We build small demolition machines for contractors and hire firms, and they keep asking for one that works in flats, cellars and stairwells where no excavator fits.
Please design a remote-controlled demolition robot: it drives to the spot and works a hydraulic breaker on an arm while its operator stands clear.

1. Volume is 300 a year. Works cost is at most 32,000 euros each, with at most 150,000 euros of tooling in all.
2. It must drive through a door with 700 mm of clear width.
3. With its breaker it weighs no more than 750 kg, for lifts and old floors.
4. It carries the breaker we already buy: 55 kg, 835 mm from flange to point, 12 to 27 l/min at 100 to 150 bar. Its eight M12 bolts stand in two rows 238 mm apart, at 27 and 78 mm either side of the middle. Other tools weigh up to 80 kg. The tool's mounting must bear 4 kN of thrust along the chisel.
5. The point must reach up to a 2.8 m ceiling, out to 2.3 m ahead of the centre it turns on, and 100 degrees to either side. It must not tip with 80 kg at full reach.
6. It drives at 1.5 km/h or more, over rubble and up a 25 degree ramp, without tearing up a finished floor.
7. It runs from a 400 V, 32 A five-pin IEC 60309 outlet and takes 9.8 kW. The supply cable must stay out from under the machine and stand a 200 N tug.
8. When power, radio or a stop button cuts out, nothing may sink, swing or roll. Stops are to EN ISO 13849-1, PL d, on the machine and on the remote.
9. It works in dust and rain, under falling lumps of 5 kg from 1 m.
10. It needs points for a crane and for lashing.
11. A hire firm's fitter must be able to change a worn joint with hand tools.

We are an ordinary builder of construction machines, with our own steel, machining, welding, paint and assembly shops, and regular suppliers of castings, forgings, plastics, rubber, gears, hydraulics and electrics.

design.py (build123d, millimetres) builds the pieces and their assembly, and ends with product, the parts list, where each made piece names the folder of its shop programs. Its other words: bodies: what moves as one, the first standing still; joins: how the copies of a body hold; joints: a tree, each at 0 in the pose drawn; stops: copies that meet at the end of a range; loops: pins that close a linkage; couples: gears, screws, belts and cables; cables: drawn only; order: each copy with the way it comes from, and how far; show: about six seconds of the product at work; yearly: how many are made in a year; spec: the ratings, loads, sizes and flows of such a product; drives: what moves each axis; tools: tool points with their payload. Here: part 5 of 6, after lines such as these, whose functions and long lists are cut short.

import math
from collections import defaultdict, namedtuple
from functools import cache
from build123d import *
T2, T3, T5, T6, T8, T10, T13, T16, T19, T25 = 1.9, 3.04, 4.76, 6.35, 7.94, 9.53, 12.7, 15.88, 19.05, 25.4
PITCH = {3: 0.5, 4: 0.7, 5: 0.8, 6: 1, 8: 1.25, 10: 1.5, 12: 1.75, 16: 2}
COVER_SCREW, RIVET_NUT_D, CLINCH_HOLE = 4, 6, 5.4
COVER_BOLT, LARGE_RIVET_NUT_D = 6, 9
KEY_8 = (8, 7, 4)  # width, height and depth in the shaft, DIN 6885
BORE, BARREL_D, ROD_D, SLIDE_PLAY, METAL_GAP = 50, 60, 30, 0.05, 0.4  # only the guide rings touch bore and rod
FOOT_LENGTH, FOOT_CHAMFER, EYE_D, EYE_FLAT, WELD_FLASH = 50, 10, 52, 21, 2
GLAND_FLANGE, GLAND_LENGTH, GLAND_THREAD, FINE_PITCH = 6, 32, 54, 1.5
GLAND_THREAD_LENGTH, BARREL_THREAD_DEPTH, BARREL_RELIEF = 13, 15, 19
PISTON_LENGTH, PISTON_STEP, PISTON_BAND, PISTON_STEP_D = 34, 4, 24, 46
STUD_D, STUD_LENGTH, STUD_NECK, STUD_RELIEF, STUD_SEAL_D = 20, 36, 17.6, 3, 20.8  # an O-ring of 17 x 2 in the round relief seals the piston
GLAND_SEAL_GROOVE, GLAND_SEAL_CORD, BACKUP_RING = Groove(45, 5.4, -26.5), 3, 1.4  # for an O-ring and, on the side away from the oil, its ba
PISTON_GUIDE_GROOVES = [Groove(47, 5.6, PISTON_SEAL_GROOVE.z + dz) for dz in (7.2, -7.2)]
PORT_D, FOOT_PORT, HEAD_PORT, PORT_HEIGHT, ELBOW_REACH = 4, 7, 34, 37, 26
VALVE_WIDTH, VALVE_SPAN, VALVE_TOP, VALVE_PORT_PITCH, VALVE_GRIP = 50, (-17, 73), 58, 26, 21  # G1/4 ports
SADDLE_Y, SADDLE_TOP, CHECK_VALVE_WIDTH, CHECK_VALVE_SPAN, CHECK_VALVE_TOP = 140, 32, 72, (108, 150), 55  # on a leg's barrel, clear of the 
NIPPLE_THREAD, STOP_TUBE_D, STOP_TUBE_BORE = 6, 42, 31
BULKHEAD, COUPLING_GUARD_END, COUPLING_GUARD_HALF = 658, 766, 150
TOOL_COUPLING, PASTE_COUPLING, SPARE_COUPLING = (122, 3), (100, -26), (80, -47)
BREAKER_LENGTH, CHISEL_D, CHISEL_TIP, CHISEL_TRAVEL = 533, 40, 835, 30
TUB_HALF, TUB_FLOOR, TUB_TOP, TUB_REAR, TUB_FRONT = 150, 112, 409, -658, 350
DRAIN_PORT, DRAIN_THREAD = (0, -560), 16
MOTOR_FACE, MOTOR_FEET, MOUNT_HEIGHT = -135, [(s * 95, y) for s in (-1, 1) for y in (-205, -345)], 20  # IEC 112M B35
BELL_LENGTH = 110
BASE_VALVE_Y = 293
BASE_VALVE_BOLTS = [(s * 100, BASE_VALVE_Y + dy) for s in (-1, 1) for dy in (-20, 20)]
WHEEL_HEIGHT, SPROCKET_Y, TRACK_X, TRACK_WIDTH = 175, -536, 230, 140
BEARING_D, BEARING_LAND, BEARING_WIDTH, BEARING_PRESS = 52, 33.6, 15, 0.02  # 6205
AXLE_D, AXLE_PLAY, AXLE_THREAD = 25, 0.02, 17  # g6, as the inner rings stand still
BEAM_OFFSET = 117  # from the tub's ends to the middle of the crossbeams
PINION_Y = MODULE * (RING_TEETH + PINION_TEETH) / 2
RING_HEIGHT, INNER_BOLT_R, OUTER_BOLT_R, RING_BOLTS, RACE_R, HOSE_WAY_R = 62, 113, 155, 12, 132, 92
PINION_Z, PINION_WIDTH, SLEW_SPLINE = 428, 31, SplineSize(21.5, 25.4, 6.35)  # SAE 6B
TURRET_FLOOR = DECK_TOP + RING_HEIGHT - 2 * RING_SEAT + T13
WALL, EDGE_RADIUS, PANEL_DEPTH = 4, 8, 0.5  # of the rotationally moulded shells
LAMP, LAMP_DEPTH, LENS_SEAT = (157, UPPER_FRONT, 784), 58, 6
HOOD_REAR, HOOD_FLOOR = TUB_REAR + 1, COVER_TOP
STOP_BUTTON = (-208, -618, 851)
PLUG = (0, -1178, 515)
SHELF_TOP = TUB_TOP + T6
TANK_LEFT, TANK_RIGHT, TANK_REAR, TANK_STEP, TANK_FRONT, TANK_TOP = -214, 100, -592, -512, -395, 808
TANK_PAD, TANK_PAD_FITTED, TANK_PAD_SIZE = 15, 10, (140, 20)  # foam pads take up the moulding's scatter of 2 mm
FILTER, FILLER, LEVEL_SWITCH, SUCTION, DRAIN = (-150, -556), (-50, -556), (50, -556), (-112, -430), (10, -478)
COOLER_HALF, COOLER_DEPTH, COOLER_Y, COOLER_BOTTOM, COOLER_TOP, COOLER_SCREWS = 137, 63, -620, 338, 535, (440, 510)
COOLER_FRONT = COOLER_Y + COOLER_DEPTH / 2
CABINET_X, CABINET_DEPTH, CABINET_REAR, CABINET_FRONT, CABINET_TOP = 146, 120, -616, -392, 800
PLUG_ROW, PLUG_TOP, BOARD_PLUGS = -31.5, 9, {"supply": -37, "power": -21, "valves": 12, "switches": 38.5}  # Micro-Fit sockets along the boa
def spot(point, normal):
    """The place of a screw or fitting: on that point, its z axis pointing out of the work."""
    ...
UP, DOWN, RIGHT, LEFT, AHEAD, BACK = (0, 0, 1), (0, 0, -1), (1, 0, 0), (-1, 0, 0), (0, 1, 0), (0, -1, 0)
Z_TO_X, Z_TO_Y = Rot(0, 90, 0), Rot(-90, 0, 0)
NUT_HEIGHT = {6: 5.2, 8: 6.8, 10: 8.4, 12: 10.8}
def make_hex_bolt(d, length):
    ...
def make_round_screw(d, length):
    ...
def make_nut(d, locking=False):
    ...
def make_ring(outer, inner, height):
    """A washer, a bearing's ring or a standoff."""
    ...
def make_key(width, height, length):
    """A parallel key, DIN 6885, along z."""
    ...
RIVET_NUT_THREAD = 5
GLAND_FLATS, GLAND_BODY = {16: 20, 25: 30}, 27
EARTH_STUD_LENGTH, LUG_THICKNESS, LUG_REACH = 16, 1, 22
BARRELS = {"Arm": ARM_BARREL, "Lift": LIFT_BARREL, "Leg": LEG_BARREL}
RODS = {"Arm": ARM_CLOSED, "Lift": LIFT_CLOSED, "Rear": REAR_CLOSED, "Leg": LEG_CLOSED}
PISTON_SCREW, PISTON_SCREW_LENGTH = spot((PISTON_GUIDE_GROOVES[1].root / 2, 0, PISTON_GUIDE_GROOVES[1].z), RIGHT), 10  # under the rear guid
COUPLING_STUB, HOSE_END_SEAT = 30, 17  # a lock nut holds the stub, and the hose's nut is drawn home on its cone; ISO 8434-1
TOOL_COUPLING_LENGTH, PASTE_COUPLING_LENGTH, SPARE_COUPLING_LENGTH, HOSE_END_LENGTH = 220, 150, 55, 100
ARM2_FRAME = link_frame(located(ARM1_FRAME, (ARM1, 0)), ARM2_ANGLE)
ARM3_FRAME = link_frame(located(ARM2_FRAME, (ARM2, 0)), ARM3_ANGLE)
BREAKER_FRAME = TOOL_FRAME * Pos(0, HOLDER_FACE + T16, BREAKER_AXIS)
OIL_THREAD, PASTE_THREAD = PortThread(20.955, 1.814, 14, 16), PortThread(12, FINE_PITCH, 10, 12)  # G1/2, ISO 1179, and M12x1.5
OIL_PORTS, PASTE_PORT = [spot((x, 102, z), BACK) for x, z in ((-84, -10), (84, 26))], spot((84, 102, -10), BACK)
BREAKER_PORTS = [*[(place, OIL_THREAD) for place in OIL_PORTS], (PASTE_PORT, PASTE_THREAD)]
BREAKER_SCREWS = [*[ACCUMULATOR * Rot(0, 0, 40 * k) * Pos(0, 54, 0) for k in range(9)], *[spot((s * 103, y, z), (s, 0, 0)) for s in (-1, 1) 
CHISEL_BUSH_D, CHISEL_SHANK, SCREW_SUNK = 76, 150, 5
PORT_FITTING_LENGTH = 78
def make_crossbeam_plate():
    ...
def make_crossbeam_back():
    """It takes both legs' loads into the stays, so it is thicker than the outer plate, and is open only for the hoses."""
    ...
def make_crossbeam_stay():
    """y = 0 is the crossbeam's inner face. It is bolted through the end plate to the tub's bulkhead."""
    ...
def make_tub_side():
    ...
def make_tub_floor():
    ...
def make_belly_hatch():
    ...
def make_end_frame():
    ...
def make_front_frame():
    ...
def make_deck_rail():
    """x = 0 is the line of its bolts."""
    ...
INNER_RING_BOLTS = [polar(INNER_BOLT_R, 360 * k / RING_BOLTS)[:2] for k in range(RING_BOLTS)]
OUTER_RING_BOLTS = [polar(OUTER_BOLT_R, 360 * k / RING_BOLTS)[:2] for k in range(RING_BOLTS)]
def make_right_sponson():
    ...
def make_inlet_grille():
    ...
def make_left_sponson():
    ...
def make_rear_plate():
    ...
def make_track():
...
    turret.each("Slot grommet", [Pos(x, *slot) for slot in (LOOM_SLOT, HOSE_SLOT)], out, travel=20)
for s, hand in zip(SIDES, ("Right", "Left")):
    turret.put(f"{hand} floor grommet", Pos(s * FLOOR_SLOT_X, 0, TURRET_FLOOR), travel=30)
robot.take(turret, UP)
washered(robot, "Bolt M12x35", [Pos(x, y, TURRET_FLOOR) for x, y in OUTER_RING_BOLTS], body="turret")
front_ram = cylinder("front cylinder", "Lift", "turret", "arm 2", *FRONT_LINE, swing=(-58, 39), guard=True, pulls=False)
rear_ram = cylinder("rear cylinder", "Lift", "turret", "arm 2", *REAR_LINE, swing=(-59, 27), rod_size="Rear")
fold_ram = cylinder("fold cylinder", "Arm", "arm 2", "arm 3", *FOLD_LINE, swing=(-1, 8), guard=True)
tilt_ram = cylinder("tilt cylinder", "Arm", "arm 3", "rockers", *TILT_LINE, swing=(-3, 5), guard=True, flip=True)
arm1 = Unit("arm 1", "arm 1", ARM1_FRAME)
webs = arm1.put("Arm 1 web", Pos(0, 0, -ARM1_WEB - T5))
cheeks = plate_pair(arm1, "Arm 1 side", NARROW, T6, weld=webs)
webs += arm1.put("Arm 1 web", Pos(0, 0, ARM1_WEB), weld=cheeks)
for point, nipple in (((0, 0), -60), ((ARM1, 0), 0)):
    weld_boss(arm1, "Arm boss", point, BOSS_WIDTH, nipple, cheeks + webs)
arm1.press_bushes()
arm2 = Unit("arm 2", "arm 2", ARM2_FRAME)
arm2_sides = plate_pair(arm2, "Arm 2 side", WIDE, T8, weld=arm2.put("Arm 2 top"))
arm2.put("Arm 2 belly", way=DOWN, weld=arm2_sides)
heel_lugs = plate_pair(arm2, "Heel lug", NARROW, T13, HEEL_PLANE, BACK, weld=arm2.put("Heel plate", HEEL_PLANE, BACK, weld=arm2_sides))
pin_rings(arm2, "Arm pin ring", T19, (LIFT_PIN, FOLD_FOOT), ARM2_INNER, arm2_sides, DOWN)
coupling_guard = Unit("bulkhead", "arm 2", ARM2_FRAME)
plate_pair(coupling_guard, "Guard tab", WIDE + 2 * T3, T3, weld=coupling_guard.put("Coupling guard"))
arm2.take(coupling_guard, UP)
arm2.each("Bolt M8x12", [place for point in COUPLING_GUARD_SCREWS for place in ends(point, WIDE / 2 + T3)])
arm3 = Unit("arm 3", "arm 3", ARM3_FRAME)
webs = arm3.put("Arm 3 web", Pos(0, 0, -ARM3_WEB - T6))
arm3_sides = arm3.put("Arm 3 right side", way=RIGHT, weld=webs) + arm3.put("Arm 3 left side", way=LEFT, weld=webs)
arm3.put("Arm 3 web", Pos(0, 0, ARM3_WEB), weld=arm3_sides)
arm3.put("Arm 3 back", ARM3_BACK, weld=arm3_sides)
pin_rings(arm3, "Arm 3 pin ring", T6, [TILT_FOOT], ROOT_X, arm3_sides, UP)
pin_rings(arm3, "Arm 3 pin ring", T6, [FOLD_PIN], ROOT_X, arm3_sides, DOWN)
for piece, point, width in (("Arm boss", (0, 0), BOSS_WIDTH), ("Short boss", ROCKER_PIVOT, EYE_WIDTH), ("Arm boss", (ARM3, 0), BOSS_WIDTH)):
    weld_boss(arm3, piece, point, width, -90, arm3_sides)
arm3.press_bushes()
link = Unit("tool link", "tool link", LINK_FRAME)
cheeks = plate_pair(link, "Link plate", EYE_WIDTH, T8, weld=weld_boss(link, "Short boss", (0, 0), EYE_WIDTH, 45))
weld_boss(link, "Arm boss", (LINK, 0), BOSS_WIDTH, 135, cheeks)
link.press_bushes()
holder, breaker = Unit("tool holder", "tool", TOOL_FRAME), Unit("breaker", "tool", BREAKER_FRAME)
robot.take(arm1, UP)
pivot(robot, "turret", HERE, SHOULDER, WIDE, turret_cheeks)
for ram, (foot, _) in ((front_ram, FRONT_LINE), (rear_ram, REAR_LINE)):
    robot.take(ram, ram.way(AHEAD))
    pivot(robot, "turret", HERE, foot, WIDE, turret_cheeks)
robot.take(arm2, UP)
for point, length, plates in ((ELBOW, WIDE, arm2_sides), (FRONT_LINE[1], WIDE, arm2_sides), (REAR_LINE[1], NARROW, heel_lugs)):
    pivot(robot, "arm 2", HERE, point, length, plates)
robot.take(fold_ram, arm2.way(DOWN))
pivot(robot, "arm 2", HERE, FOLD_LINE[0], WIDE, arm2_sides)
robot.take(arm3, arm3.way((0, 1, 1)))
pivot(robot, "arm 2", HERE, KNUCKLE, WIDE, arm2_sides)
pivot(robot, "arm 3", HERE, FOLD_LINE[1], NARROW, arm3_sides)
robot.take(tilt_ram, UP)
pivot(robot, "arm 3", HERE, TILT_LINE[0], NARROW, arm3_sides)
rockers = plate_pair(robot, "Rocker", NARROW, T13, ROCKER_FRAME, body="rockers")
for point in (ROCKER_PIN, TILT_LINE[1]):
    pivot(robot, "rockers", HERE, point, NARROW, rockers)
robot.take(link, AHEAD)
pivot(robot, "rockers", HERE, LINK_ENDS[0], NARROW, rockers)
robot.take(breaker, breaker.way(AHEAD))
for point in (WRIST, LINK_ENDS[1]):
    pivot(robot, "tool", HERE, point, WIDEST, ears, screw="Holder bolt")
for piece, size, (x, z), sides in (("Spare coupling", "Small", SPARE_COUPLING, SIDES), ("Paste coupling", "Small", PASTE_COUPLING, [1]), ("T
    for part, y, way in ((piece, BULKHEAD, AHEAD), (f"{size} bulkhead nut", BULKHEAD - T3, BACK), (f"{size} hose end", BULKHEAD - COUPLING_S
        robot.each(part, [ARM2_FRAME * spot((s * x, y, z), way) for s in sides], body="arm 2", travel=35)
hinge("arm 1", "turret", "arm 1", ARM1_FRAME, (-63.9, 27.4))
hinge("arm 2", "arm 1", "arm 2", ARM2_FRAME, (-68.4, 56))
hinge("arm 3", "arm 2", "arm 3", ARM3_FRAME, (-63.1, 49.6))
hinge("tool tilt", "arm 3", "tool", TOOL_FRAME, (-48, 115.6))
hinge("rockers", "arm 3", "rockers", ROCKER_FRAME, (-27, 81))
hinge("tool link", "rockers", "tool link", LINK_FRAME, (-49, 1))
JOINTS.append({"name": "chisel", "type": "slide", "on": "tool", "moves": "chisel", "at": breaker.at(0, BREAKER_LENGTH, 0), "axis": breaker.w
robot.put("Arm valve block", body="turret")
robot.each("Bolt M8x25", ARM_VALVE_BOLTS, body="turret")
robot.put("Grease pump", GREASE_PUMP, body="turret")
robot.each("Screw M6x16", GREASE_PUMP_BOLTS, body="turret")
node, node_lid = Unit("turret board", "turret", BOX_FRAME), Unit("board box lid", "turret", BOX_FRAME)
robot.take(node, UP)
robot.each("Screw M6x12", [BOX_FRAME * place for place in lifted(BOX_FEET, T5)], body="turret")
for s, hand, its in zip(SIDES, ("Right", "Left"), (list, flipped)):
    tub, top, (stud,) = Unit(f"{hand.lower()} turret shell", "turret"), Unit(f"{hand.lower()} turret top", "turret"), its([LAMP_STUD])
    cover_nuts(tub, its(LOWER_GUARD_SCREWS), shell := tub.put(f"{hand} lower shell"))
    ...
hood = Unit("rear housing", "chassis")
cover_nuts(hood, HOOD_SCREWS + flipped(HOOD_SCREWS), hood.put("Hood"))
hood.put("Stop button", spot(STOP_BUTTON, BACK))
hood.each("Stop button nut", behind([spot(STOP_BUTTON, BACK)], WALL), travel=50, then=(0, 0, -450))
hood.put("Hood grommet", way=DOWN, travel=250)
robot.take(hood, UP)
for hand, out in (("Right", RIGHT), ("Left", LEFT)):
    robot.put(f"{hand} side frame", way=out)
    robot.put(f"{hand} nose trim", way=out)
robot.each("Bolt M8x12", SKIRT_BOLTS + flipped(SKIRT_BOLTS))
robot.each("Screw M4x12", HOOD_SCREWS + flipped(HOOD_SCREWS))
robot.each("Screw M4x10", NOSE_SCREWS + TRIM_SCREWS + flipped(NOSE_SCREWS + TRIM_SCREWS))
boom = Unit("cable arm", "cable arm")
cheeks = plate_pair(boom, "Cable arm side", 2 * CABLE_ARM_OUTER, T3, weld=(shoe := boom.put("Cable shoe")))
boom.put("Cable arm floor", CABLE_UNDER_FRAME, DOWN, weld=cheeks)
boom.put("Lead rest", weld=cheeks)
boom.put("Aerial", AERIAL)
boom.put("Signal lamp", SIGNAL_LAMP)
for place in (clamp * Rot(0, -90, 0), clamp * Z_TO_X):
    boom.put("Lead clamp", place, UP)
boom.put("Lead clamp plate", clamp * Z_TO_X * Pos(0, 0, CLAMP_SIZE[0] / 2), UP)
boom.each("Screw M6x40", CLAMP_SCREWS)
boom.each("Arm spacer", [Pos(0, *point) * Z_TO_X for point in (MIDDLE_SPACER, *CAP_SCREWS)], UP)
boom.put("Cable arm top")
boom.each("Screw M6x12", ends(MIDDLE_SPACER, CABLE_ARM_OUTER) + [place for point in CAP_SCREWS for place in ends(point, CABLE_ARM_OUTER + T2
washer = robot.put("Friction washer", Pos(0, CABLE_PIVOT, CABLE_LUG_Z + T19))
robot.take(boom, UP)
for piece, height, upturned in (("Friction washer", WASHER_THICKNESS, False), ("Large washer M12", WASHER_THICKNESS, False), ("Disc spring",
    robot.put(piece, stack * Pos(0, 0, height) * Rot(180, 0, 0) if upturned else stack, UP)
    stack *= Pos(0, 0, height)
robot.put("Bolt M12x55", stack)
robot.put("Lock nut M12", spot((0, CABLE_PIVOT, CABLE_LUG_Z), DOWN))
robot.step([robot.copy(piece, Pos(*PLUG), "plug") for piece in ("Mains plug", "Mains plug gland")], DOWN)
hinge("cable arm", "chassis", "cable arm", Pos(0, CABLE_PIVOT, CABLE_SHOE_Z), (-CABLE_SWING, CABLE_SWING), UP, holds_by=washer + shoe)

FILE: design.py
JOINTS.append({"name": "plug", "type": "ball", "on": "cable arm", "moves": "plug", "at": [0, PLUG[1], LEAD_Z - LEAD_BEND], "axis": UP, "slack": True})

# ======== Hoses and cables

CABLES = []


def cable(d, *route, finish="black rubber"):
    """A route names a body, or a frame to measure in, before the points that follow. A point may carry its direction as three more numbers."""
    stations, frame = [], HERE
    for item in route:
        if isinstance(item, str):
            body = item
        elif isinstance(item, Location):
            frame = item
        else:
            stations.append((body, Unit("", body, frame), item))
    points = [Vector(unit.at(*item[:3])) for _, unit, item in stations]
    chords = [b - a for a, b in zip(points, points[1:])]
    blends = [chords[0], *[a.normalized() * b.length + b.normalized() * a.length for a, b in zip(chords, chords[1:])], chords[-1]]
    ways = [Vector(unit.way(item[3:])) if item[3:] else blend for (_, unit, item), blend in zip(stations, blends)]
    CABLES.append({"d": d, "finish": finish, "through": [[body, xyz(point), xyz(way.normalized())] for (body, _, _), point, way in zip(stations, points, ways)]})


BIG_HOSE, HOSE, THIN_HOSE, PILOT_HOSE, LOOM, LEAD = 19, 12, 10, 8, 10, 6
SUCTION_HOSE = 35  # SAE 100R4, bore 25, least bend radius 70
VALVE_TOP_Y, VALVE_SECTION = (BASE_VALVE_Y - 15, BASE_VALVE_Y + 15), 31
CROSSING_Y, CROSSING_Z = HOSE_SLOT
HOSE_END = BULKHEAD - COUPLING_STUB + HOSE_END_SEAT - HOSE_END_LENGTH
HOLDING_PORT, CHECK_PORT = (BARREL_D / 2 + WELD_FLASH + VALVE_TOP) / 2, (SADDLE_TOP + CHECK_VALVE_TOP) / 2

# Tank, pump, valve blocks, cooler and filter. What passes through the slew ring hangs in a loop under it, long enough for the whole slew.
# The turret's block sends its load signal to a shuttle in the chassis' block, and that sends the higher of the two to the pump
floor_line = lambda s, k, way: [(s * FLOOR_SLOT_X, FLOOR_LINES[k], TURRET_FLOOR + dz, 0, 0, way) for dz in (-T13 - 4, 4)[::way]]
cable(SUCTION_HOSE, "chassis", (*SUCTION, SHELF_TOP - STUB_LENGTH, *DOWN), (-115, -406, 313, -0.1, 1, -1), (-123, -343, 287, *AHEAD), (-124, -140, 323, *AHEAD), (-115, 4, 302), (-56, 106, 250, 1, 0.7, -0.2))
cable(16, "chassis", (*DRAIN, SHELF_TOP - STUB_LENGTH, *DOWN), (4, -520, 280), (*DRAIN_PORT, 200, *DOWN), (*DRAIN_PORT, TUB_FLOOR + T6 + DRAIN_PORT_HEIGHT, *DOWN))
cable(BIG_HOSE, "chassis", (56, 106, 230, 1, 1, 0), (112, 185, 224), (128, 250, 224), (114, 295, 224, -0.6, 1, 0))
cable(BIG_HOSE, "chassis", (112, 285, 242, 0.3, -1, 1), (120, 234, 282), (100, 132, 300), (85, 0, 292), (63, -56, 361), (61, -56, 381), "turret", *floor_line(1, 0, 1), (118, -25, 560, 1, 0, 0.4))
cable(BIG_HOSE, "turret", (118, 30, 560, -1, 0, -0.4), *floor_line(1, 2, -1), "chassis", (51, 1, 396), (20, 4, 369), (-33, 67, 352), (-17, 135, 365), (54, 191, 358), (77, 263, 250, 0, 0.7, -1))
cable(BIG_HOSE, "chassis", (-77, 263, 250, 0, -0.6, 1), (-68, 202, 328), (-97, 40, 382), (-88, -140, 385, *BACK), (-81, -400, 385, *BACK), (-112, -510, 382), (-125, COOLER_FRONT, 380, *BACK))
cable(BIG_HOSE, "chassis", (-120, COOLER_Y - 12, COOLER_TOP, *UP), (-150, -638, 760, *UP), (FILTER[0], FILTER[1] - 24, TANK_TOP + 23, 0, 1, 0.4))
cable(PILOT_HOSE, "turret", (118, 2, 530, *LEFT), *floor_line(1, 1, -1), "chassis", (62, -4, 448), (30, -20, 420), (40, -36, 372), (60, 30, 338), (62, 130, 322), (56, 225, 296), (46, 265, 250, *DOWN))
cable(PILOT_HOSE, "chassis", (-46, 265, 250, *UP), (-56, 232, 290), (-52, 150, 320), (-22, 95, 325, 1, -0.6, 0))

# Slew motor, track motors and outriggers. A leg's hoses wrap round its cylinder's foot as it folds: the rear ones draw that length from a sag behind the motor, the front ones from an arch over the valve block
for k, y in enumerate(VALVE_TOP_Y):
    cable(THIN_HOSE, "chassis", (0, y, BASE_VALVE_TOP, *UP), (0, PINION_Y + 45, 300 + 25 * k, 0, -1, 0.5 - 0.5 * k))
    for s in SIDES:
        cable(HOSE, "chassis", (s * 2 * VALVE_SECTION, y, BASE_VALVE_TOP, *UP), (s * 104, 225, 322 + 16 * k), (s * 134, 60, 345 + 14 * k, *BACK), (s * 137, -430, 345 + 14 * k, *BACK),
              (s * (108 - 18 * k), -500 - 16 * k, 310), (s * (108 - 18 * k), SPROCKET_Y, WHEEL_HEIGHT + 52, *DOWN))
        aft = [(s * VALVE_SECTION, y, BASE_VALVE_TOP, *UP), (s * (90 - 6 * k), 225, 352 + 14 * k), (s * (120 - 12 * k), 60, 362, *BACK), (s * (120 - 12 * k), -300, 362, *BACK), (s * (90 - 13 * k), -400, 358), (s * (76 - 8 * k), -540, 247 + 32 * k)]
        fore = [(s * 3 * VALVE_SECTION, y, BASE_VALVE_TOP, *UP), (s * 81, 287 + 12 * k, 327 - 25 * k), (s * (65 - 16 * k), 297 + 2 * k, 335 - 19 * k)]
        for sign, tub_end, start in ((-1, TUB_REAR, [*aft, (s * 14, TUB_REAR - 3, 278 + 14 * k, *BACK)]), (1, TUB_FRONT, [*fore, (s * 7, TUB_FRONT + 31 - 29 * k, 277 + 28 * k, *AHEAD)])):
            name, middle, lane = f"{'rear' if sign < 0 else 'front'} {'right' if s > 0 else 'left'} leg", tub_end + sign * BEAM_OFFSET, 38 * k - 19
            ram = LEG_RAMS[name]
            cable(THIN_HOSE, "chassis", *start, (s * 7, middle - sign * (58 + 10 * k), 278 + 14 * k, 0, sign, 0), (s * (58 - 24 * k), middle + sign * (31 * k - 6), 320 - 10 * k),
                  (s * 96, middle + sign * lane, 328), ram.body, ram.frame, (s * sign * lane, 45, PORT_HEIGHT - 3, *AHEAD), (s * sign * math.copysign(VALVE_PORT_PITCH - 1, lane), CHECK_VALVE_SPAN[0], CHECK_PORT, *AHEAD))

# On each cylinder a steel pipe runs from the valve to the rod end, and on the legs' a second one to the foot
for rams, front, height in ((LEG_RAMS.values(), CHECK_VALVE_SPAN[1], CHECK_PORT), ((front_ram, rear_ram, fold_ram, tilt_ram), VALVE_SPAN[1], HOLDING_PORT)):
    for ram in rams:
        cable(PILOT_HOSE, ram.body, ram.frame, (0, front, height - 4, *AHEAD), (0, ram.mouth - HEAD_PORT - ELBOW_REACH, PORT_HEIGHT, *AHEAD), finish="steel")
for ram in LEG_RAMS.values():
    cable(PILOT_HOSE, ram.body, ram.frame, (0, FOOT_LENGTH / 2 + FOOT_PORT + ELBOW_REACH, PORT_HEIGHT, *AHEAD), (0, CHECK_VALVE_SPAN[0], CHECK_PORT, *AHEAD), finish="steel")

# The arm's cylinders. The hoses lie loose along arm 1, and are long enough for the arm's whole reach.
# The front cylinder swings furthest and sinks between the turret's cheeks, so its hoses come down into the end of its valve, in two arches one over the other
for k, x in enumerate((140, 172)):
    lane, side_port = VALVE_PORT_PITCH * (0.5 - k), (VALVE_WIDTH / 2, 35 + VALVE_PORT_PITCH * k, HOLDING_PORT, *LEFT)
    cable(HOSE, "turret", (x, 70, ARM_VALVE_TOP, *UP), (x + 4, 64, 712 - 8 * k, *UP), (76, 62, 780 + 16 * k, -1, 0.1, 0),
          front_ram.body, front_ram.frame, (lane - 4, 170 - 8 * k, HOLDING_PORT + 12, *BACK), (lane, VALVE_SPAN[1], HOLDING_PORT, *BACK))
    cable(HOSE, "turret", (x, -70, ARM_VALVE_TOP, *UP), (x - 22, -85 + 5 * k, 669 + 22 * k), (90, -156, 676 + 17 * k), (70, -241, 604 + 27 * k), rear_ram.body, rear_ram.frame, side_port)
    cable(HOSE, "turret", (x, 42, ARM_VALVE_TOP, *UP), (x - 41, 33, 682 + 9 * k), "arm 1", (54 + 14 * k, -35 + 9 * k, 697 + 6 * k), (57 + 22 * k, -99 - 5 * k, 733 + 22 * k), (72, -108 - 14 * k, 890), "arm 2", ARM2_FRAME, (78, -16 - 10 * k, -14 + 10 * k), (76, 105, 6 + 13 * k), (70, 222, -39 + 13 * k),
          (42 - 14 * k, 268 - 10 * k, -36 + 8 * k), fold_ram.body, fold_ram.frame, (lane, VALVE_SPAN[0], HOLDING_PORT, *AHEAD))
    y = CROSSING_Y + 14 * k
    cable(HOSE, "turret", (118, y - 34, CROSSING_Z, -1, 0.9, 0), (56, y, CROSSING_Z, *LEFT), (-58, y, CROSSING_Z, *LEFT), (-108, y - 8, 570, 0, -0.3, 1), (-100, y - 72, 680), "arm 1", (-78, -60 + 16 * k, 780), (-72, -122 + 14 * k, 890),
          "arm 2", ARM2_FRAME, (-78, -26 + 10 * k, -4 - 10 * k), (-76, 105, 19 - 13 * k), (-70, 222, -25 - 13 * k), (-38, 300, -22 - 13 * k, *AHEAD), (-38, 400, -22 - 13 * k, *AHEAD), (-22 + 14 * k, 690, -24),
          (-lane, 770, 14), "arm 3", ARM3_FRAME, (-lane, -26, 38), tilt_ram.body, tilt_ram.frame, (lane, VALVE_SPAN[0], HOLDING_PORT, *AHEAD))

# The tool's pressure and return, the chisel paste, and two spare lines for a rotator
over_arm = lambda s, z: ["arm 2", ARM2_FRAME, (s * 88, -20, z - 20), (s * 103, 130, z), (s * 116, 340, 36), (s * TOOL_COUPLING[0], HOSE_END, TOOL_COUPLING[1], *AHEAD)]
cable(BIG_HOSE, "turret", (156, 10, ARM_VALVE_TOP, *UP), (127, -38, 706), "arm 1", (72, -177, 738), (75, -236, 807), (78, -222, 908), *over_arm(1, 70))
cable(BIG_HOSE, "chassis", (-125, COOLER_FRONT, 402, *AHEAD), (-100, -520, 392), (-62, -400, 392, *AHEAD), (-61, -277, 370), (-102, -136, 345), (-85, -42, 322), (-70, 0, 360), (-68, 5, 381),
      "turret", *floor_line(-1, 0, 1), (-72, -64, 581), "arm 1", (-76, -203, 637), (-78, -255, 770), (-78, -245, 905), *over_arm(-1, 88))
cable(HOSE, "turret", (*tuple(GREASE_PUMP.position)[:2], TURRET_FLOOR + 170, *UP), (100, 68, 750), "arm 1", (66, -40, 806), (54, -114, 856), (80, -184, 920), "arm 2", ARM2_FRAME, (82, 15, 50), (84, 170, 43), (92, 370, -14), (PASTE_COUPLING[0], HOSE_END, PASTE_COUPLING[1], *AHEAD))
spare = lambda s: ["arm 2", ARM2_FRAME, (s * 66, 45, 38), (s * 68, 215, 14), (s * 76, 390, -36), (s * SPARE_COUPLING[0], HOSE_END, SPARE_COUPLING[1], *AHEAD)]
cable(HOSE, "turret", (140, -18, ARM_VALVE_TOP, *UP), (111, -33, 702), "arm 1", (58, -171, 718), (55, -240, 848), (64, -230, 994), *spare(1))
y = CROSSING_Y - 14
cable(HOSE, "turret", (118, y - 34, CROSSING_Z, -1, 0.9, 0), (56, y, CROSSING_Z, *LEFT), (-58, y, CROSSING_Z, *LEFT), (-106, y - 12, 570, 0, -0.4, 1), (-90, 0, 670), "arm 1", (-56, -90, 780), (-56, -170, 900), (-68, -205, 1000), *spare(-1))
for port, (x, z), length, d, loop in ((OIL_PORTS[0], (-TOOL_COUPLING[0], TOOL_COUPLING[1]), TOOL_COUPLING_LENGTH, BIG_HOSE, [(-120, 638, 1765), (-112, 868, 1848), (-104, 1065, 1815), (-94, 1128, 1700)]),
                                      (OIL_PORTS[1], TOOL_COUPLING, TOOL_COUPLING_LENGTH, BIG_HOSE, [(120, 595, 1768), (116, 705, 1825), (106, 880, 1770), (98, 1090, 1700)]),
                                      (PASTE_PORT, PASTE_COUPLING, PASTE_COUPLING_LENGTH, HOSE, [(100, 590, 1732), (98, 712, 1780), (94, 862, 1738), (90, 1080, 1660)])):
    cable(d, "arm 2", ARM2_FRAME, (x, BULKHEAD + length, z, *AHEAD), "arm 3", HERE, *loop, "tool", BREAKER_FRAME * port, (0, 0, 130, *DOWN), (0, 0, PORT_FITTING_LENGTH, *DOWN))

# Mains and the cabinet's own wiring
OVER_SADDLE = [(0, SADDLE_CREST - LEAD_BEND * math.sin(a), LEAD_Z - LEAD_BEND * (1 - math.cos(a)), 0, math.cos(a), math.sin(a)) for a in map(math.radians, (50, SADDLE_ANGLE, 0))]
LEAD_ON_ARM = [*OVER_SADDLE, *[(LEAD_X, CLAMP_Y + s * CLAMP_SIZE[1] / 2, LEAD_Z, *AHEAD) for s in (-1, 1)], (0, -868, 667), (0, -800, 634)]
MAINS_Y, MAINS_Z, (GLAND_X, MOTOR_Y, _) = MAINS_GLAND.position.Y, MAINS_GLAND.position.Z, MOTOR_GLAND.position


def terminal_of(name, end, way, out=30, along=0):
    """A point in the top (end 1) or the bottom (-1) of a device, that far from the cabinet's back; the lead leaves (way 1) or arrives (-1)."""
    device = SWITCHGEAR[name]
    return CABINET_WALL + out, device.y + along, device.z + end * device.height / 2, 0, 0, end * way


MAINS_LEAD = ["plug", (PLUG[0], PLUG[1], PLUG[2] - 26, *UP), (0, PLUG[1], LEAD_Z - LEAD_BEND, *UP), "cable arm", *LEAD_ON_ARM, "chassis", (0, HOOD_REAR - 12, LEAD_HEIGHTS[0], *AHEAD),
              (0, HOOD_REAR + 2, LEAD_HEIGHTS[0], *AHEAD), (56, MAINS_Y - 16, 640, 1, 0.25, 0.4), (96, MAINS_Y - 5, 652), (CABINET_X - GLAND_BODY, MAINS_Y, MAINS_Z, *RIGHT), (CABINET_X + 10, MAINS_Y, MAINS_Z, *RIGHT)]
cable(LEAD_D, *MAINS_LEAD, terminal_of("Circuit breaker", 1, -1, 60))
MOTOR_CABLE = [(GLAND_X, MOTOR_Y, SHELF_TOP + GLAND_BODY + 4, *DOWN), (GLAND_X, MOTOR_Y, SHELF_TOP - 6, *DOWN), (214, -421, 364, *AHEAD), (205, -330, 374, *AHEAD), (145, -270, 380, *LEFT), (48, -270, 380, *LEFT)]
cable(7, "chassis", terminal_of("Circuit breaker", -1, 1, 50), (198, -566, 483, *AHEAD), terminal_of("Contactor", -1, -1, 50))
cable(7, "chassis", terminal_of("Contactor", 1, 1, 68), (216, -531, 636), (216, -509, 651, *AHEAD), terminal_of("Soft starter", 1, -1, 68))
cable(LEAD, "chassis", terminal_of("Circuit breaker", -1, 1, 24, 8), (174, -550, 478), (174, -465, 470, *AHEAD), terminal_of("Power supply", -1, -1, 26))
cable(14, "chassis", terminal_of("Soft starter", -1, 1, 68, 14), *MOTOR_CABLE)

# Earth: as a core of the mains lead from the plug to the cabinet's stud, and from there to its lid, as a core of the motor cable to the motor, and to the chassis
crimp = lambda terminal, way: [terminal, (LUG_REACH, 0, 3, way, 0, 0), HERE]
for route in ([*MAINS_LEAD, (206, -600, 640), (242, -607, 618), (258, -609, 580, *DOWN), (256, -609, 510, *DOWN), (211, -607, 484), (166, -605, 492), *crimp(TERMINALS["mains"], -1)],
              [*crimp(TERMINALS["lid"], 1), (162, -531, 446), (192, -507, 444), (242, -529, 456), *crimp(LID_TERMINAL, -1)],
              [*crimp(TERMINALS["motor"], 1), (158, -541, 464), (182, -495, 460), (204, -475, 462), *MOTOR_CABLE],
              [*crimp(TERMINALS["chassis"], 1), (170, -547, 430), (200, -557, 432), (GLAND_X - 4, -571, SHELF_TOP - 2, 0.3, 0, -1), (226, -560, 380), (262, -470, 394), (258, -370, 396), (246, -322, 408), *crimp(CHASSIS_TERMINAL, -1)]):
    cable(5, "chassis", *route, finish="#6fae2e plastic")

# The terminal block shares out 24 V, the valves' switched 24 V and CAN; the safety relay lies between the two stops and all that moves
SOCKET = {name: tuple((BASE_BOARD * Pos(x, PLUG_ROW, PLUG_TOP)).position) for name, x in BOARD_PLUGS.items()}
for d, *route in ((LEAD, terminal_of("Power supply", 1, 1, 24), (174, -457, 640, *BACK), (184, -500, 658), (189, -516, 692), terminal_of("Terminal block", 1, -1, 41, 8)),
                  (8, terminal_of("Terminal block", 1, 1, 26, -16), (190, -573, 704), (*SOCKET["supply"], *LEFT)),
                  (4, terminal_of("Terminal block", 1, 1, 12, 18), (164, -507, 694), (172, -491, 680), (174, -435, 678), terminal_of("Radio", -1, -1, 26)),
                  (5, terminal_of("Terminal block", 1, 1, 26, 18), (180, -509, 692), (188, -495, 674), terminal_of("Safety relay", -1, -1, 42)),
                  (4, terminal_of("Radio", -1, 1, 38), (194, -435, 672), (204, -469, 672), terminal_of("Safety relay", -1, -1, 58)),
                  (4, terminal_of("Safety relay", -1, 1, 76), (228, -507, 664), (224, -543, 636), terminal_of("Contactor", 1, -1, 70, -14)),
                  (4, terminal_of("Safety relay", -1, 1, 30), (182, -501, 684), (184, -513, 708), (*SOCKET["switches"], *LEFT)),
                  (4, (*SOCKET["power"], *RIGHT), (204, -555, 706), (206, -505, 678), (210, -473, 668), terminal_of("Motor monitor", -1, -1, 62)),
                  (4, terminal_of("Motor monitor", -1, 1, 44), (190, -471, 662), terminal_of("Soft starter", 1, -1, 40, 8)),
                  (LEAD, terminal_of("Motor monitor", -1, 1, 72), (234, -475, 658), (244, -525, 640), (238, -575, 632), terminal_of("Circuit breaker", 1, -1, 66, 16)),
                  (4, terminal_of("Motor monitor", -1, 1, 22), (186, -463, 650), (252, -465, 636), (265, -466, 590, *DOWN), (265, -466, 510, *DOWN), (242, -469, 470), *MOTOR_CABLE)):
    cable(d, "chassis", *route)

# Looms from the cabinet: valves, turret, fan, stop button, oil switch, aerial and signal lamp
for y, lane, d, start, route in ((CABINET_CABLES[2].position.Y, (262, -541), 12, [(*SOCKET["valves"], *RIGHT), (246, -543, 690)], [(216, -484, 378), (230, -400, 372, *AHEAD), (215, 180, 372, *AHEAD), (165, 270, 372), (135, 300, 335), (128, 316, 250), (114, 320, 190, -0.5, 0, -1)]),
                                 (CABINET_CABLES[1].position.Y, (256, -575), LOOM, [terminal_of("Terminal block", 1, 1, 26, -2), (206, -555, 694), (246, -571, 660)],
                                  [(228, -520, 382), (250, -450, 385), (244, -290, 390, *AHEAD), (150, -190, 382, -1, 0.4, 0), (38, -112, 394), (-16, -66, 394), (-4, 2, 402), (-20, 46, 424), "turret", (-58, 30, 446), *floor_line(-1, 1, 1),
                                   (-104, 0, 524), (-140, 0, 518), BOX_FRAME * BOX_GLANDS["supply"], (0, 0, GLAND_BODY, *DOWN), (0, 0, -9, *DOWN), TURRET_BOARD, (BOARD_PLUGS["supply"], PLUG_ROW, PLUG_TOP, -1, 0, -1)]),
                                 (CABINET_CABLES[0].position.Y + 4, (256, -591), LEAD, [(*SOCKET["power"], *RIGHT), (238, -589, 686)], [(150, -548, 376, *LEFT), (90, -536, 388), (20, COOLER_FRONT + FAN_DEPTH, 436, -0.4, -1, 0.3)])):
    cable(d, "chassis", *start, (*lane, 605, *DOWN), (*lane, 512, *DOWN), (GLAND_X, y, SHELF_TOP + 4, *DOWN), *route)
entry = lambda k, dy=0, dz=0: (CABINET_X + 4, CABINET_ENTRIES[k].position.Y + dy, CABINET_ENTRIES[k].position.Z + dz, *LEFT)
cable(LEAD, "chassis", terminal_of("Safety relay", -1, 1, 20), entry(0, -3.5), (124, -492, 700), (124, -490, 800), (112, -520, 838), (70, -590, 845), (-90, -590, 868), (-185, -530, 866), (STOP_BUTTON[0], -545, STOP_BUTTON[2]),
      (STOP_BUTTON[0], STOP_BUTTON[1] + 46, STOP_BUTTON[2], *BACK))
cable(LEAD, "chassis", (*SOCKET["switches"], *RIGHT), (182, -505, 700), (176, -491, 668), entry(0, 3.5), (118, -482, 700), (116, -482, 800), (108, -510, 842), (85, -556, 862), (*LEVEL_SWITCH, TANK_TOP + 20, -0.5, 0, -1))
for dz, start, finish, place in ((-3, [terminal_of("Radio", -1, 1, 20)], [(-15, -785, 630)], AERIAL),
                                 (3, [(*SOCKET["valves"], *RIGHT), (196, -511, 696), (200, -485, 660), (182, -435, 656)], [(15, -800, 622), (15, -870, 641), (11, -887, 653)], SIGNAL_LAMP)):
    cable(5, "chassis", *start, entry(1, 0, dz), (122, -456, 646 + dz), (124, -520, 632 + dz), (116, -590, 626 + dz), (60, -626, 660 + dz), (0, HOOD_REAR, 650 + dz, *BACK), "cable arm", (5 * dz, -740, 640), *finish,
          place, (0, 0, -T10, 0, 0, 1))

# Looms from the turret board: valves, paste pump and headlights
for d, name, plug, route in ((LOOM, "valves", "valves", [(-140, 14, 514), (-100, -46, 514), (-62, -60, 514, *RIGHT), (56, -60, 514, *RIGHT), (118, -22, 516, 1, 0.3, 0)]),
                             (LEAD, "paste", "power", [(-146, -54, 526), (-62, -56, 525, *RIGHT), (58, -56, 525, *RIGHT), (94, -54, 590), (96, 60, 604), (GREASE_PUMP.position.X - 10, GREASE_PUMP.position.Y - 20, 530, 0.3, 1, -1)]),
                             (LEAD, "right light", "power", [(-146, -34, 528), (-62, -49, 525, *RIGHT), (58, -49, 525, *RIGHT), (104, -38, 590), (108, 40, 700), (LAMP[0], LAMP[1] - 16, LAMP[2], *AHEAD)]),
                             (LEAD, "left light", "power", [(-166, 74, 526), (-160, 100, 570), (-150, 104, 750), (-LAMP[0], LAMP[1] - 16, LAMP[2], *AHEAD)])):
    cable(d, "turret", TURRET_BOARD, (BOARD_PLUGS[plug], PLUG_ROW, PLUG_TOP, *UP), BOX_FRAME * BOX_GLANDS[name], (0, 0, -9, *UP), (0, 0, GLAND_BODY, *UP), HERE, *route)


# ======== Materials, finishes and bought parts

ORANGE, GREY, YELLOW, BLACK = "#ee6420 paint", "#3c3e44 paint", "#efc018 paint", "#18181a paint"
STEEL, SHEET, ALLOY = "structural steel S355", "steel DC01", "alloy steel 42CrMo4"

MADE = {
    (STEEL, ORANGE): "Arm 1 side, Arm 1 web, Arm 2 side, Arm 2 top, Arm 2 belly, Heel plate, Heel lug, Arm 3 right side, Arm 3 left side, Arm 3 web, Arm 3 back, Rocker, Link plate, Short boss, Arm boss, Arm pin ring, "
                     "Right lifting post, Left lifting post",
    (STEEL, GREY): "Tub floor, Tub side, End frame, Front frame, Belly hatch, Deck rail, Right sponson, Left sponson, Rear plate, Front plate, Cooler bracket, Cable lug, Lug cheek, Slew deck, Cover post, Shelf, Turret floor, Turret cheek, Board bracket, Slew stop, Slew lug, Tank stop, "
                   "Crossbeam stay, Crossbeam back, Crossbeam plate, Crossbeam web, Crossbeam lid, Hose cover, Leg boss, Back pin ring, Thin pin ring, Leg shell, Leg belly, Leg pin ring, Leg pivot ring, Leg stop, Valve lug, Leg cylinder foot, Leg barrel, Foot hood, Rod guard, Guard collar, "
                   "Coupling guard, Guard tab, Holder ear, Holder plate, Cable shoe, Cable arm side, Cable arm floor, Lead rest",
    (STEEL, BLACK): "Motor pad, Beam flange, Track beam, Top guide, Skid, Fork arm, Fork bridge, Fork tie, Fork guide, Fork slide, Tensioner stop, Sole plate",
    (STEEL, "blackened steel"): "Pin cap, Expander sleeve, Sprocket cap",
    (STEEL, "zinc steel"): "Cylinder foot, Arm barrel, Lift barrel, Rod eye, Idler spacer, Arm spacer",
    (STEEL, "steel"): "Stop tube",
    (STEEL, "chrome"): "Arm rod, Lift rod, Rear rod, Leg rod",
    (SHEET, ORANGE): "Right side frame, Left side frame, Right nose trim, Left nose trim, Right turret guard, Left turret guard, Right turret lid, Left turret lid, Track cover",
    (SHEET, GREY): "Deck cover, Nose cover, Grille, Inlet grille, Cabinet, Cabinet side, Cabinet lid, Tank strap, Cable arm top",
    (ALLOY, "steel"): "Short pin, Middle pin, Long pin, Leg pin, Idler axle, Slew pinion",
    ("ductile iron", BLACK): "Sprocket, Idler",
    ("ductile iron", "steel"): "Piston, Gland",
    ("phosphor bronze", "bronze"): "Bush",
    ("HDPE", "#3c3e44 plastic"): "Hood, Right lower shell, Left lower shell, Right upper shell, Left upper shell",
    ("PA6", "black plastic"): "Oil tank",
    ("rubber NR", "black rubber"): "Foot pad",
    ("FR4", "green"): "Control board",
}


def thread(place, d, length, male=False, pitch=None):
    """A thread that runs from a spot into the work."""
    return {"male": male, "d": d, "pitch": pitch or PITCH[d], "from": xyz(place.position), "to": xyz((place * Pos(0, 0, -length)).position)}


def tapped(places, d, depth):
    return [thread(place, d, depth) for place in places]


def bought(name, material, finish, grams, threads=()):
    return {"bought": name, "material": material, "finish": finish, "grams": grams, **({"threads": list(threads)} if threads else {})}


PIECES = {name: {"folder": name.lower().replace(" ", "_"), "material": material, "finish": finish} for (material, finish), names in MADE.items() for name in names.split(", ")}
for name, twin, finish in (("Turret pin ring", "Arm pin ring", GREY), ("Arm 3 pin ring", "Thin pin ring", ORANGE)):
    PIECES[name] = {**PIECES[twin], "finish": finish}
for size, length in BARRELS.items():
    PIECES[f"{size} barrel"]["threads"] = [thread(Pos(0, 0, length), GLAND_THREAD, BARREL_THREAD_DEPTH, pitch=FINE_PITCH)]
for size in RODS:
    PIECES[f"{size} rod"]["threads"] = [thread(Pos(0, 0, -STUD_RELIEF), STUD_D, STUD_LENGTH - STUD_RELIEF, True, FINE_PITCH)]
PIECES["Gland"]["threads"] = [thread(Pos(0, 0, -3), GLAND_THREAD, GLAND_THREAD_LENGTH - 3, True, FINE_PITCH)]
PIECES["Piston"]["threads"] = [thread(Pos(0, 0, -STUD_RELIEF), STUD_D, PISTON_LENGTH - STUD_RELIEF, pitch=FINE_PITCH), thread(PISTON_SCREW, 5, (PISTON_GUIDE_GROOVES[1].root - STUD_D) / 2)]

# Screws in tapped holes, pistons and glands go in with thread-locking compound; bolts are of class 8.8, those of the slew ring and the breaker 10.9, on washers of 300 HV.
FASTENERS = {"Bolt": "ISO4017", "Screw": "ISO7380", "Socket screw": "ISO4762", "Nut": "ISO4032", "Lock nut": "ISO7040", "Washer": "ISO7089"}
for name in PLACES:
    kind, _, size = name.rpartition(" ")
    if kind in FASTENERS:
        PIECES[name] = {"bought": f"{'ISO7045' if size.startswith('M3x') else FASTENERS[kind]} {size}", "finish": "blackened steel"}

BREAKER = "hydraulic breaker (percussive actuator) with moil point, 55 kg, 12-27 l/min, 100-150 bar"
TRACK_MOTOR = "orbital hydraulic motor 315 cm3, wheel flange, splined shaft, with brake valve, crossover relief at 160 bar and spring-applied brake"
SLEW_MOTOR = "orbital hydraulic motor 160 cm3, SAE A, splined shaft, with crossover relief at 130 bar, brake valve and spring-applied brake 400 N m"
MOTOR = "three-phase motor 400 V, 9.8 kW in, 8.5 kW out, 2900 rpm, IEC 112 B35, with thermistors"
PUMP = "load-sensing axial piston pump 11 cm3, 250 bar, SAE A, with power limiter set to cut the flow above 142 bar, case drained to its inlet"
SLEW_RING = "four-point ball slewing ring, sealed, outer teeth m4 z88"
BASE_VALVE = "seven-section load-sensing proportional valve block 24 V, 250 bar, with main relief, signal shuttle, normally open dump valve, and section limits of 140 bar (tracks) and 130 bar (slew)"
ARM_VALVE = "six-section load-sensing proportional valve block 24 V, 250 bar, its tool section limited to 150 bar and 27 l/min"
IDLER_BEARING = "deep-groove ball bearing 6205-2RS C3, sealed, greased for life"
BOARD_BOX = "die-cast enclosure 160 x 100 x 66, IP67, with silicone gasket, tapped to order"
LEAD_CLAMP = "ribbed clamp DIN 3015, group 2, 16 mm, with tapped plate"
HEADLIGHT, MAINS_PLUG, BUTTON = "LED work light 24 V 15 W", "IEC 60309 plug 400 V 32 A, 3P+N+E", "emergency stop button 22 mm, 2 NC, 24 V, with M12 plug"
PIECES |= {
    **{name: {**bought(f"blind rivet nut M{d}, reduced head, for a wall of {wall}", "steel", "zinc steel", grams, [thread(Pos(0, 0, -wall - 1.5), d, RIVET_NUT_THREAD)]), "set": True}
       for name, d, wall, grams in (("Rivet nut", COVER_SCREW, WALL, 1.3), ("Large rivet nut", COVER_BOLT, WALL, 3), ("Sheet rivet nut", COVER_SCREW, T2, 1.3))},
    "Type plate": bought("self-adhesive blank type plate 86 x 45 x 1", "aluminium", GREY, 10),
    **{f"Limiter M{d}": bought(f"flanged compression limiter for M{d}", "steel", "zinc steel", grams) for d, grams in ((6, 5), (8, 10), (10, 11))},
    "Clinch nut": {"bought": "CLINCH M4"},
    "Earth stud": {"bought": f"STUD M6x{EARTH_STUD_LENGTH}"},
    "Ring terminal": bought("crimp ring terminal DIN 46234, M6, 6 mm2", "copper", "zinc steel", 2),
    **{f"{name} gland": bought(f"cable gland M{size}x1.5, IP68, with strain relief, closed on {d} mm", "PA6", "black plastic", grams, [thread(HERE, size, 9, True, FINE_PITCH)])
       for name, size, d, grams in (("Mains", 25, 16, 18), ("Motor", 25, 14, 18), ("Loom", 16, LOOM, 7), ("Lead", 16, LEAD, 7))},
    "Board box": bought(BOARD_BOX, "aluminium", BLACK, 560, [*tapped(BOX_FEET, 6, 12), *tapped(BOX_LID_THREADS, 4, 12), *tapped([Pos(x, y, BOX_WALL + BOX_BOSS) for x, y in BOARD_SCREWS], 3, 7),
                                                                   *[thread(place, 16, 5, pitch=FINE_PITCH) for place in BOX_GLANDS.values()]]),
    "Board box lid": bought(BOARD_BOX, "aluminium", BLACK, 290),
    "Board box gasket": bought(BOARD_BOX, "silicone", "black rubber", 4),
    "Gland nut": bought("lock nut M25x1.5 for a cable gland", "PA6", "black plastic", 3, [thread(Pos(0, 0, 5), 25, 5, pitch=FINE_PITCH)]),
    "Cabinet seal": bought(f"self-adhesive NBR foam gasket, {LID_FOAM} mm", "foam", "black rubber", 5),
    "Tank pad": bought(f"self-adhesive firm NBR foam strip, {TANK_PAD} mm", "foam", "black rubber", 8),
    "Set screw": {"bought": "ISO4026 M6x6"},
    "Friction washer": bought("large nylon washer DIN 9021 M12", "PA6", "black plastic", 3),
    "Large washer M12": bought("large washer ISO 7093 M12", "steel", "blackened steel", 22),
    "Disc spring": bought("disc spring DIN 2093 A25, 25 x 12.2 x 1.5, free height 2.05", "spring steel", "blackened steel", 4),
    "Lead clamp": bought(LEAD_CLAMP, "PP", "black plastic", 12),
    "Lead clamp plate": bought(LEAD_CLAMP, "steel", "zinc steel", 45, tapped([Pos(s * CLAMP_PITCH / 2, 0, CLAMP_PLATE) for s in SIDES], 6, CLAMP_PLATE)),
    "Standoff": {"bought": "STANDOFF M3x8"},
    "Stud seal": {"bought": "ORING 17x2", "material": "rubber NBR"},
    "Gland seal": {"bought": "ORING 45x3", "material": "rubber NBR"},
    "Back-up ring": {**bought(f"scarf-cut back-up ring {GLAND_SEAL_GROOVE.root}x{BORE}x{BACKUP_RING}, 400 bar", "PTFE", "white plastic", 1), "flexible": True},
    "Piston seal": bought("double-acting piston seal 50x39x4.2, ISO 7425-1, 400 bar", "rubber NBR", "black rubber", 4),
    "Wiper": bought("metal-cased wiper 30x40x5, ISO 6195 B", "rubber NBR", "black rubber", 8),
    **{f"{name} guide ring": {**bought(f"slit guide ring {size} of fabric-reinforced strip", "phenolic laminate", "#6b4a2b plastic", grams), "flexible": True} for name, size, grams in (("Rod", "30x33x15", 3), ("Piston", "50x47x5.6", 2))},
    "Piston screw": {"bought": f"ISO4026 M5x{PISTON_SCREW_LENGTH}"},
    "Guard glide": bought("snap-in glide button for a 6 mm hole", "acetal (POM)", "black plastic", 1),
    "Rod seal": bought("U-cup rod seal 30x38x5.7 with back-up edge, ISO 5597, 400 bar", "rubber NBR", "black rubber", 3),
    "Bearing outer ring": bought(IDLER_BEARING, "steel", "steel", 95),
    "Bearing inner ring": bought(IDLER_BEARING, "steel", "steel", 35),
    "Key 8x7x32": bought("parallel key DIN 6885 B 8x7x32", "steel", "steel", 14),
    "Grease nipple": bought("grease nipple DIN 71412 A M6", "steel", "zinc steel", 3, [thread(HERE, NIPPLE_THREAD, 5, True)]),
    "Cabinet grommet": bought("membrane cable grommet for a 22.5 mm hole, 2 mm wall", "rubber NBR", "black rubber", 3),
    "Slot grommet": bought("oval grommet for a 56 x 26 slot, 8 mm wall", "rubber NBR", "black rubber", 5),
    **{f"{hand} floor grommet": bought(f"split entry grommet for a 90 x 28 slot, 13 mm wall, {lines} lines", "rubber NBR", "black rubber", 40) for hand, lines in (("Right", 3), ("Left", 2))},
    "Hood grommet": bought("slide-in split cable grommet for a 28 mm slot, 4 mm wall", "rubber NBR", "black rubber", 20),
    "Holding valve": bought("flange-mounted double load-holding valve, 350 bar, 20 l/min, G1/4", "steel", "zinc steel", 850),
    "Check valve": bought("double pilot-operated check valve, 350 bar, 12 l/min, G1/4", "steel", "zinc steel", 480),
    "Port elbow": bought("weld-on port elbow, 350 bar, G1/4", "steel", "zinc steel", 60),
    "Tool coupling": bought("flat-face quick coupling ISO 16028 size 12 on a bulkhead stub", "steel", "zinc steel", 900, [thread(HERE, 22, COUPLING_STUB, True, FINE_PITCH)]),
    "Paste coupling": bought("quick coupling size 6 on a bulkhead stub", "steel", "zinc steel", 280, [thread(HERE, 14, COUPLING_STUB, True, FINE_PITCH)]),
    "Spare coupling": bought("quick coupling size 6 with dust cap", "steel", "blackened steel", 140, [thread(HERE, 14, COUPLING_STUB, True, FINE_PITCH)]),
    **{f"{size} bulkhead nut": bought(f"bulkhead lock nut M{d}x1.5, ISO 8434-1", "steel", "zinc steel", grams, [thread(Pos(0, 0, 5), d, 5, pitch=FINE_PITCH)]) for size, d, grams in (("Small", 14, 7), ("Tool", 22, 16))},
    "Tool hose end": bought("crimped hose end DKOL M22x1.5", "steel", "zinc steel", 190, [thread(Pos(0, 0, HOSE_END_SEAT), 22, HOSE_END_SEAT, pitch=FINE_PITCH)]),
    "Small hose end": bought("crimped hose end DKOL M14x1.5", "steel", "zinc steel", 80, [thread(Pos(0, 0, HOSE_END_SEAT), 14, HOSE_END_SEAT, pitch=FINE_PITCH)]),

    "Port fitting": bought("straight hose fitting G1/2, ISO 1179", "steel", "zinc steel", 170, [thread(HERE, OIL_THREAD.d, OIL_THREAD.stud, True, OIL_THREAD.pitch)]),
    "Paste fitting": bought("straight hose fitting M12x1.5", "steel", "zinc steel", 170, [thread(HERE, PASTE_THREAD.d, PASTE_THREAD.stud, True, PASTE_THREAD.pitch)]),
    "Breaker": bought(BREAKER, "steel", YELLOW, 49500, [thread(place, size.d, size.depth, pitch=size.pitch) for place, size in BREAKER_PORTS] + tapped(lifted(BREAKER_SCREWS, -SCREW_SUNK), 8, 15)),
    "Chisel": bought(BREAKER, "steel", "#2c2e32 paint", 4000),
    "Chisel bush": bought(BREAKER, "steel", "steel", 600),
    "Chisel retainer": bought(BREAKER, "steel", "blackened steel", 420),
    "Breaker screw": {"bought": "ISO4762 M8x12", "finish": "zinc steel"},
    "Holder bolt": {"bought": "ISO4017 M10x20", "finish": "zinc steel"},
    "Breaker nut": bought("all-metal prevailing-torque nut ISO 7042 M12, class 10", "steel", "blackened steel", 18, [thread(Pos(0, 0, NUT_HEIGHT[12]), 12, NUT_HEIGHT[12])]),
    "Rubber track": bought("endless rubber track 140 mm, 72 links, steel cords", "rubber NR", "black rubber", 17000),
    "Track motor": bought(TRACK_MOTOR, "cast iron", BLACK, 11000),
    "Track motor shaft": bought(TRACK_MOTOR, "steel", "steel", 750, tapped([Pos(0, 0, SPROCKET_LENGTH - 1)], 10, 20)),
    "Track tensioner": bought("grease tensioner with recoil spring", "steel", BLACK, 2200, [*tapped(TENSIONER_HOLES, 8, 16), thread(Pos(0, FORK_BACK + 12, 0) * Z_TO_Y, 12, 12, True)]),
    "Electric motor": bought(MOTOR, "aluminium", GREY, 45000),
    "Electric motor shaft": bought(MOTOR, "steel", "steel", 550),
    "Motor mount": bought("rubber-metal mount 50x20, M10 stud and M10 hole", "steel", "black rubber", 120, [thread(Pos(0, 0, MOUNT_STUD), 10, MOUNT_STUD, True), thread(spot((0, 0, -MOUNT_HEIGHT), DOWN), 10, MOUNT_THREAD)]),
    "Jaw coupling": bought("jaw coupling size 28, bores 28 and 19.05", "steel", "steel", 900),
    "Bell housing": bought("bell housing IEC 112 to SAE A", "aluminium", "aluminium", 1800, tapped([Pos(x, y, BELL_LENGTH) for x, y in PUMP_BOLTS], 10, 16)),
    "Pump": bought(PUMP, "cast iron", BLACK, 10800),
    "Pump shaft": bought(PUMP, "steel", "steel", 170),
    "Chassis valve block": bought(BASE_VALVE, "cast iron", BLACK, 19000, tapped([spot((x, y, TUB_FLOOR + T6), DOWN) for x, y in BASE_VALVE_BOLTS], 8, 16)),
    "Arm valve block": bought(ARM_VALVE, "cast iron", BLACK, 13000),
    "Oil cooler": bought("oil-air cooler 5 kW at 50 K", "aluminium", BLACK, 5200, tapped([p for z in COOLER_SCREWS for p in ends((COOLER_Y, z), COOLER_HALF)], 6, 12) + tapped(lifted(FAN_SCREWS, -4), 4, 16)),
    "Cooler fan": bought("axial fan 24 V 80 W, 700 m3/h", "PA6-GF30", "black plastic", 1100),
    "Inner slew ring": bought(SLEW_RING, "steel", "steel", 9500, tapped([spot((x, y, 0), DOWN) for x, y in INNER_RING_BOLTS], 12, 26)),
    "Outer slew ring": bought(SLEW_RING, "steel", "steel", 14500, tapped([Pos(x, y, RING_HEIGHT) for x, y in OUTER_RING_BOLTS], 12, 26)),
    "Slew motor": bought(SLEW_MOTOR, "cast iron", BLACK, 9500),
    "Slew motor shaft": bought(SLEW_MOTOR, "steel", "steel", 400, tapped([Pos(0, 0, PINION_WIDTH - 1)], 10, 20)),
    "Grease pump": bought("chisel paste pump 24 V 20 W with cartridge", "aluminium", "aluminium", 900),
    "Return filter": bought("spin-weld tank-top return filter with screw cap and bypass, 40 l/min, 10 micron", "PA6", "black plastic", 400),
    "Filler": bought("spin-weld filler neck with breather cap", "PA6", "black plastic", 50),
    "Level switch": bought("spin-weld oil level and temperature switch 24 V", "PA6", "black plastic", 80),
    "Suction stub": bought("spin-weld beaded hose stub 25 mm", "PA6", "black plastic", 20),
    "Drain stub": bought("spin-weld beaded hose stub 13 mm", "PA6", "black plastic", 14),
    "Sight glass": bought("spin-weld oil sight glass, clear polyamide", "PA6", "clear", 12),
    "Drain port": bought("screw-in drain port with plug and 13 mm hose tail", "steel", "zinc steel", 80, [thread(HERE, DRAIN_THREAD, T6, True)]),
    "Circuit breaker": bought("motor circuit breaker 400 V 20 A", "PA6", "light grey plastic", 320),
    "Contactor": bought("contactor 400 V 25 A AC-3, with mirror contact, coil 24 V 6 W", "PA6", "light grey plastic", 580),
    "Soft starter": bought("compact soft starter 400 V 25 A with bypass, control 24 V", "PA6", "light grey plastic", 450),
    "Motor monitor": bought("phase-sequence and thermistor relay 400 V", "PA6", "light grey plastic", 170),
    "Safety relay": bought("two-channel safety relay 24 V, PL d, 3 NO + 1 NC, 6 A", "PA6", "#efc018 plastic", 190),
    "Terminal block": bought("terminal block, five poles of four terminals, 2.5 mm2, 24 A", "PA6", "light grey plastic", 90),
    "Power supply": bought("power supply 400 V to 24 V 10 A, 15 A boost, fused", "aluminium", "aluminium", 750),
    "Radio": bought("safety radio receiver 2.4 GHz, CAN, two stop contacts, 24 V 3 W", "ABS", "black plastic", 220),
    "Stop button": bought(BUTTON, "PA6", "#c8202a plastic", 45, [thread(HERE, 22, 20, True, 1)]),
    "Stop button nut": bought("panel nut M22x1", "PA6", "black plastic", 3, [thread(Pos(0, 0, 5), 22, 5, pitch=1)]),
    "Headlight": bought(HEADLIGHT, "aluminium", BLACK, 520, [thread(HERE, 10, 20, True)]),
    "Headlight lens": bought(HEADLIGHT, "PC", "white plastic", 35),
    "Aerial": bought("puck aerial 2.4 GHz, stud mount", "ABS", "black plastic", 110, [thread(HERE, 8, T10, True)]),
    "Signal lamp": bought("LED signal lamp 24 V 2 W, stud mount", "PC", "white plastic", 40, [thread(HERE, 8, T10, True)]),
    "Mains plug": bought(MAINS_PLUG, "PA6", "#c8202a plastic", 240),
    "Mains plug gland": bought(MAINS_PLUG, "PA6", "black plastic", 30),
}


def arm_pose(slew, *strokes):
    return {"slew": slew, **{f"{name} cylinder stroke": stroke for name, stroke in zip(("front", "rear", "fold", "tilt"), strokes)}}


AT_FLOOR, AT_WALL = arm_pose(-50, -58, 110, -30, -18), arm_pose(75, 5, 26, 66, -53)
LEGS_UP = {f"{leg} cylinder stroke": -129 for leg in LEG_RAMS}
hammering = lambda pose: [{"move": {**pose, "chisel": depth}, "seconds": 0.12} for depth in (-CHISEL_TRAVEL, 0) * 3]
SHOW = [{"light": True, "seconds": 0.2}, {"move": {**AT_FLOOR, "pump": 1440}, "seconds": 1.6}, *hammering(AT_FLOOR), {"move": {**AT_WALL, "pump": 2880}, "seconds": 2}, *hammering(AT_WALL),
        {"move": arm_pose(0, 0, 0, 0, 0), "seconds": 1.4}, {"move": {**LEGS_UP, "right track": 360, "left track": 360}, "seconds": 1.5}]

if __name__ == "__main__":
    assembly = Compound(children=[
        *[at * make_tub_floor() for at in PLACES["Tub floor"]],  # Tub floor
        *[at * make_tub_side() for at in PLACES["Tub side"]],  # Tub side
        *[at * make_end_frame() for at in PLACES["End frame"]],  # End frame
        *[at * make_front_frame() for at in PLACES["Front frame"]],  # Front frame
        *[at * make_belly_hatch() for at in PLACES["Belly hatch"]],  # Belly hatch
        *[at * make_deck_rail() for at in PLACES["Deck rail"]],  # Deck rail
        *[at * make_right_sponson() for at in PLACES["Right sponson"]],  # Right sponson
        *[at * make_nut(8) for at in PLACES["Nut M8"]],  # Nut M8
        *[at * make_motor_pad() for at in PLACES["Motor pad"]],  # Motor pad
        *[at * make_beam_flange() for at in PLACES["Beam flange"]],  # Beam flange
        *[at * make_top_guide() for at in PLACES["Top guide"]],  # Top guide
        *[at * make_skid() for at in PLACES["Skid"]],  # Skid
        *[at * make_track_beam() for at in PLACES["Track beam"]],  # Track beam
        *[at * make_left_sponson() for at in PLACES["Left sponson"]],  # Left sponson
        *[at * make_inlet_grille() for at in PLACES["Inlet grille"]],  # Inlet grille
        *[at * make_track_motor() for at in PLACES["Track motor"]],  # Track motor
        *[at * make_track_shaft() for at in PLACES["Track motor shaft"]],  # Track motor shaft
        *[at * make_hex_bolt(10, 25) for at in PLACES["Bolt M10x25"]],  # Bolt M10x25
        *[at * make_sprocket() for at in PLACES["Sprocket"]],  # Sprocket
        *[at * make_sprocket_cap() for at in PLACES["Sprocket cap"]],  # Sprocket cap
        *[at * make_hex_bolt(10, 20) for at in PLACES["Bolt M10x20"]],  # Bolt M10x20
        *[at * make_idler() for at in PLACES["Idler"]],  # Idler
        *[at * make_ring(BEARING_D, BEARING_LAND, BEARING_WIDTH) for at in PLACES["Bearing outer ring"]],  # Bearing outer ring
        *[at * make_ring(BEARING_LAND, AXLE_D, BEARING_WIDTH) for at in PLACES["Bearing inner ring"]],  # Bearing inner ring
        *[at * make_idler_axle() for at in PLACES["Idler axle"]],  # Idler axle
        *[at * make_idler_spacer() for at in PLACES["Idler spacer"]],  # Idler spacer
        *[at * make_fork_bridge() for at in PLACES["Fork bridge"]],  # Fork bridge
        *[at * make_fork_arm() for at in PLACES["Fork arm"]],  # Fork arm

        *[at * make_fork_tie() for at in PLACES["Fork tie"]],  # Fork tie
        *[at * make_fork_guide() for at in PLACES["Fork guide"]],  # Fork guide
        *[at * make_fork_slide() for at in PLACES["Fork slide"]],  # Fork slide
        *[at * make_tensioner_stop() for at in PLACES["Tensioner stop"]],  # Tensioner stop
        *[at * make_round_screw(10, 20) for at in PLACES["Screw M10x20"]],  # Screw M10x20
        *[at * make_tensioner() for at in PLACES["Track tensioner"]],  # Track tensioner
        *[at * make_hex_bolt(8, 16) for at in PLACES["Bolt M8x16"]],  # Bolt M8x16
        *[at * make_track() for at in PLACES["Rubber track"]],  # Rubber track
        *[at * make_track_cover() for at in PLACES["Track cover"]],  # Track cover
        *[at * make_motor() for at in PLACES["Electric motor"]],  # Electric motor
        *[at * make_motor_shaft() for at in PLACES["Electric motor shaft"]],  # Electric motor shaft
        *[at * make_motor_mount() for at in PLACES["Motor mount"]],  # Motor mount
        *[at * make_key(*KEY_8[:2], MOTOR_KEY) for at in PLACES["Key 8x7x32"]],  # Key 8x7x32
        *[at * make_jaw_coupling() for at in PLACES["Jaw coupling"]],  # Jaw coupling
        *[at * make_bell_housing() for at in PLACES["Bell housing"]],  # Bell housing
        *[at * make_hex_bolt(12, 45) for at in PLACES["Bolt M12x45"]],  # Bolt M12x45
        *[at * make_hex_bolt(12, 35) for at in PLACES["Bolt M12x35"]],  # Bolt M12x35
        *[at * make_hex_bolt(10, 16) for at in PLACES["Bolt M10x16"]],  # Bolt M10x16
        *[at * make_hex_bolt(10, 40) for at in PLACES["Bolt M10x40"]],  # Bolt M10x40
        *[at * make_pump() for at in PLACES["Pump"]],  # Pump
        *[at * make_pump_shaft() for at in PLACES["Pump shaft"]],  # Pump shaft
        *[at * make_base_valve() for at in PLACES["Chassis valve block"]],  # Chassis valve block
        *[at * make_rear_plate() for at in PLACES["Rear plate"]],  # Rear plate
        *[at * make_crossbeam_stay() for at in PLACES["Crossbeam stay"]],  # Crossbeam stay
        *[at * make_crossbeam_back() for at in PLACES["Crossbeam back"]],  # Crossbeam back
        *[at * make_crossbeam_plate() for at in PLACES["Crossbeam plate"]],  # Crossbeam plate
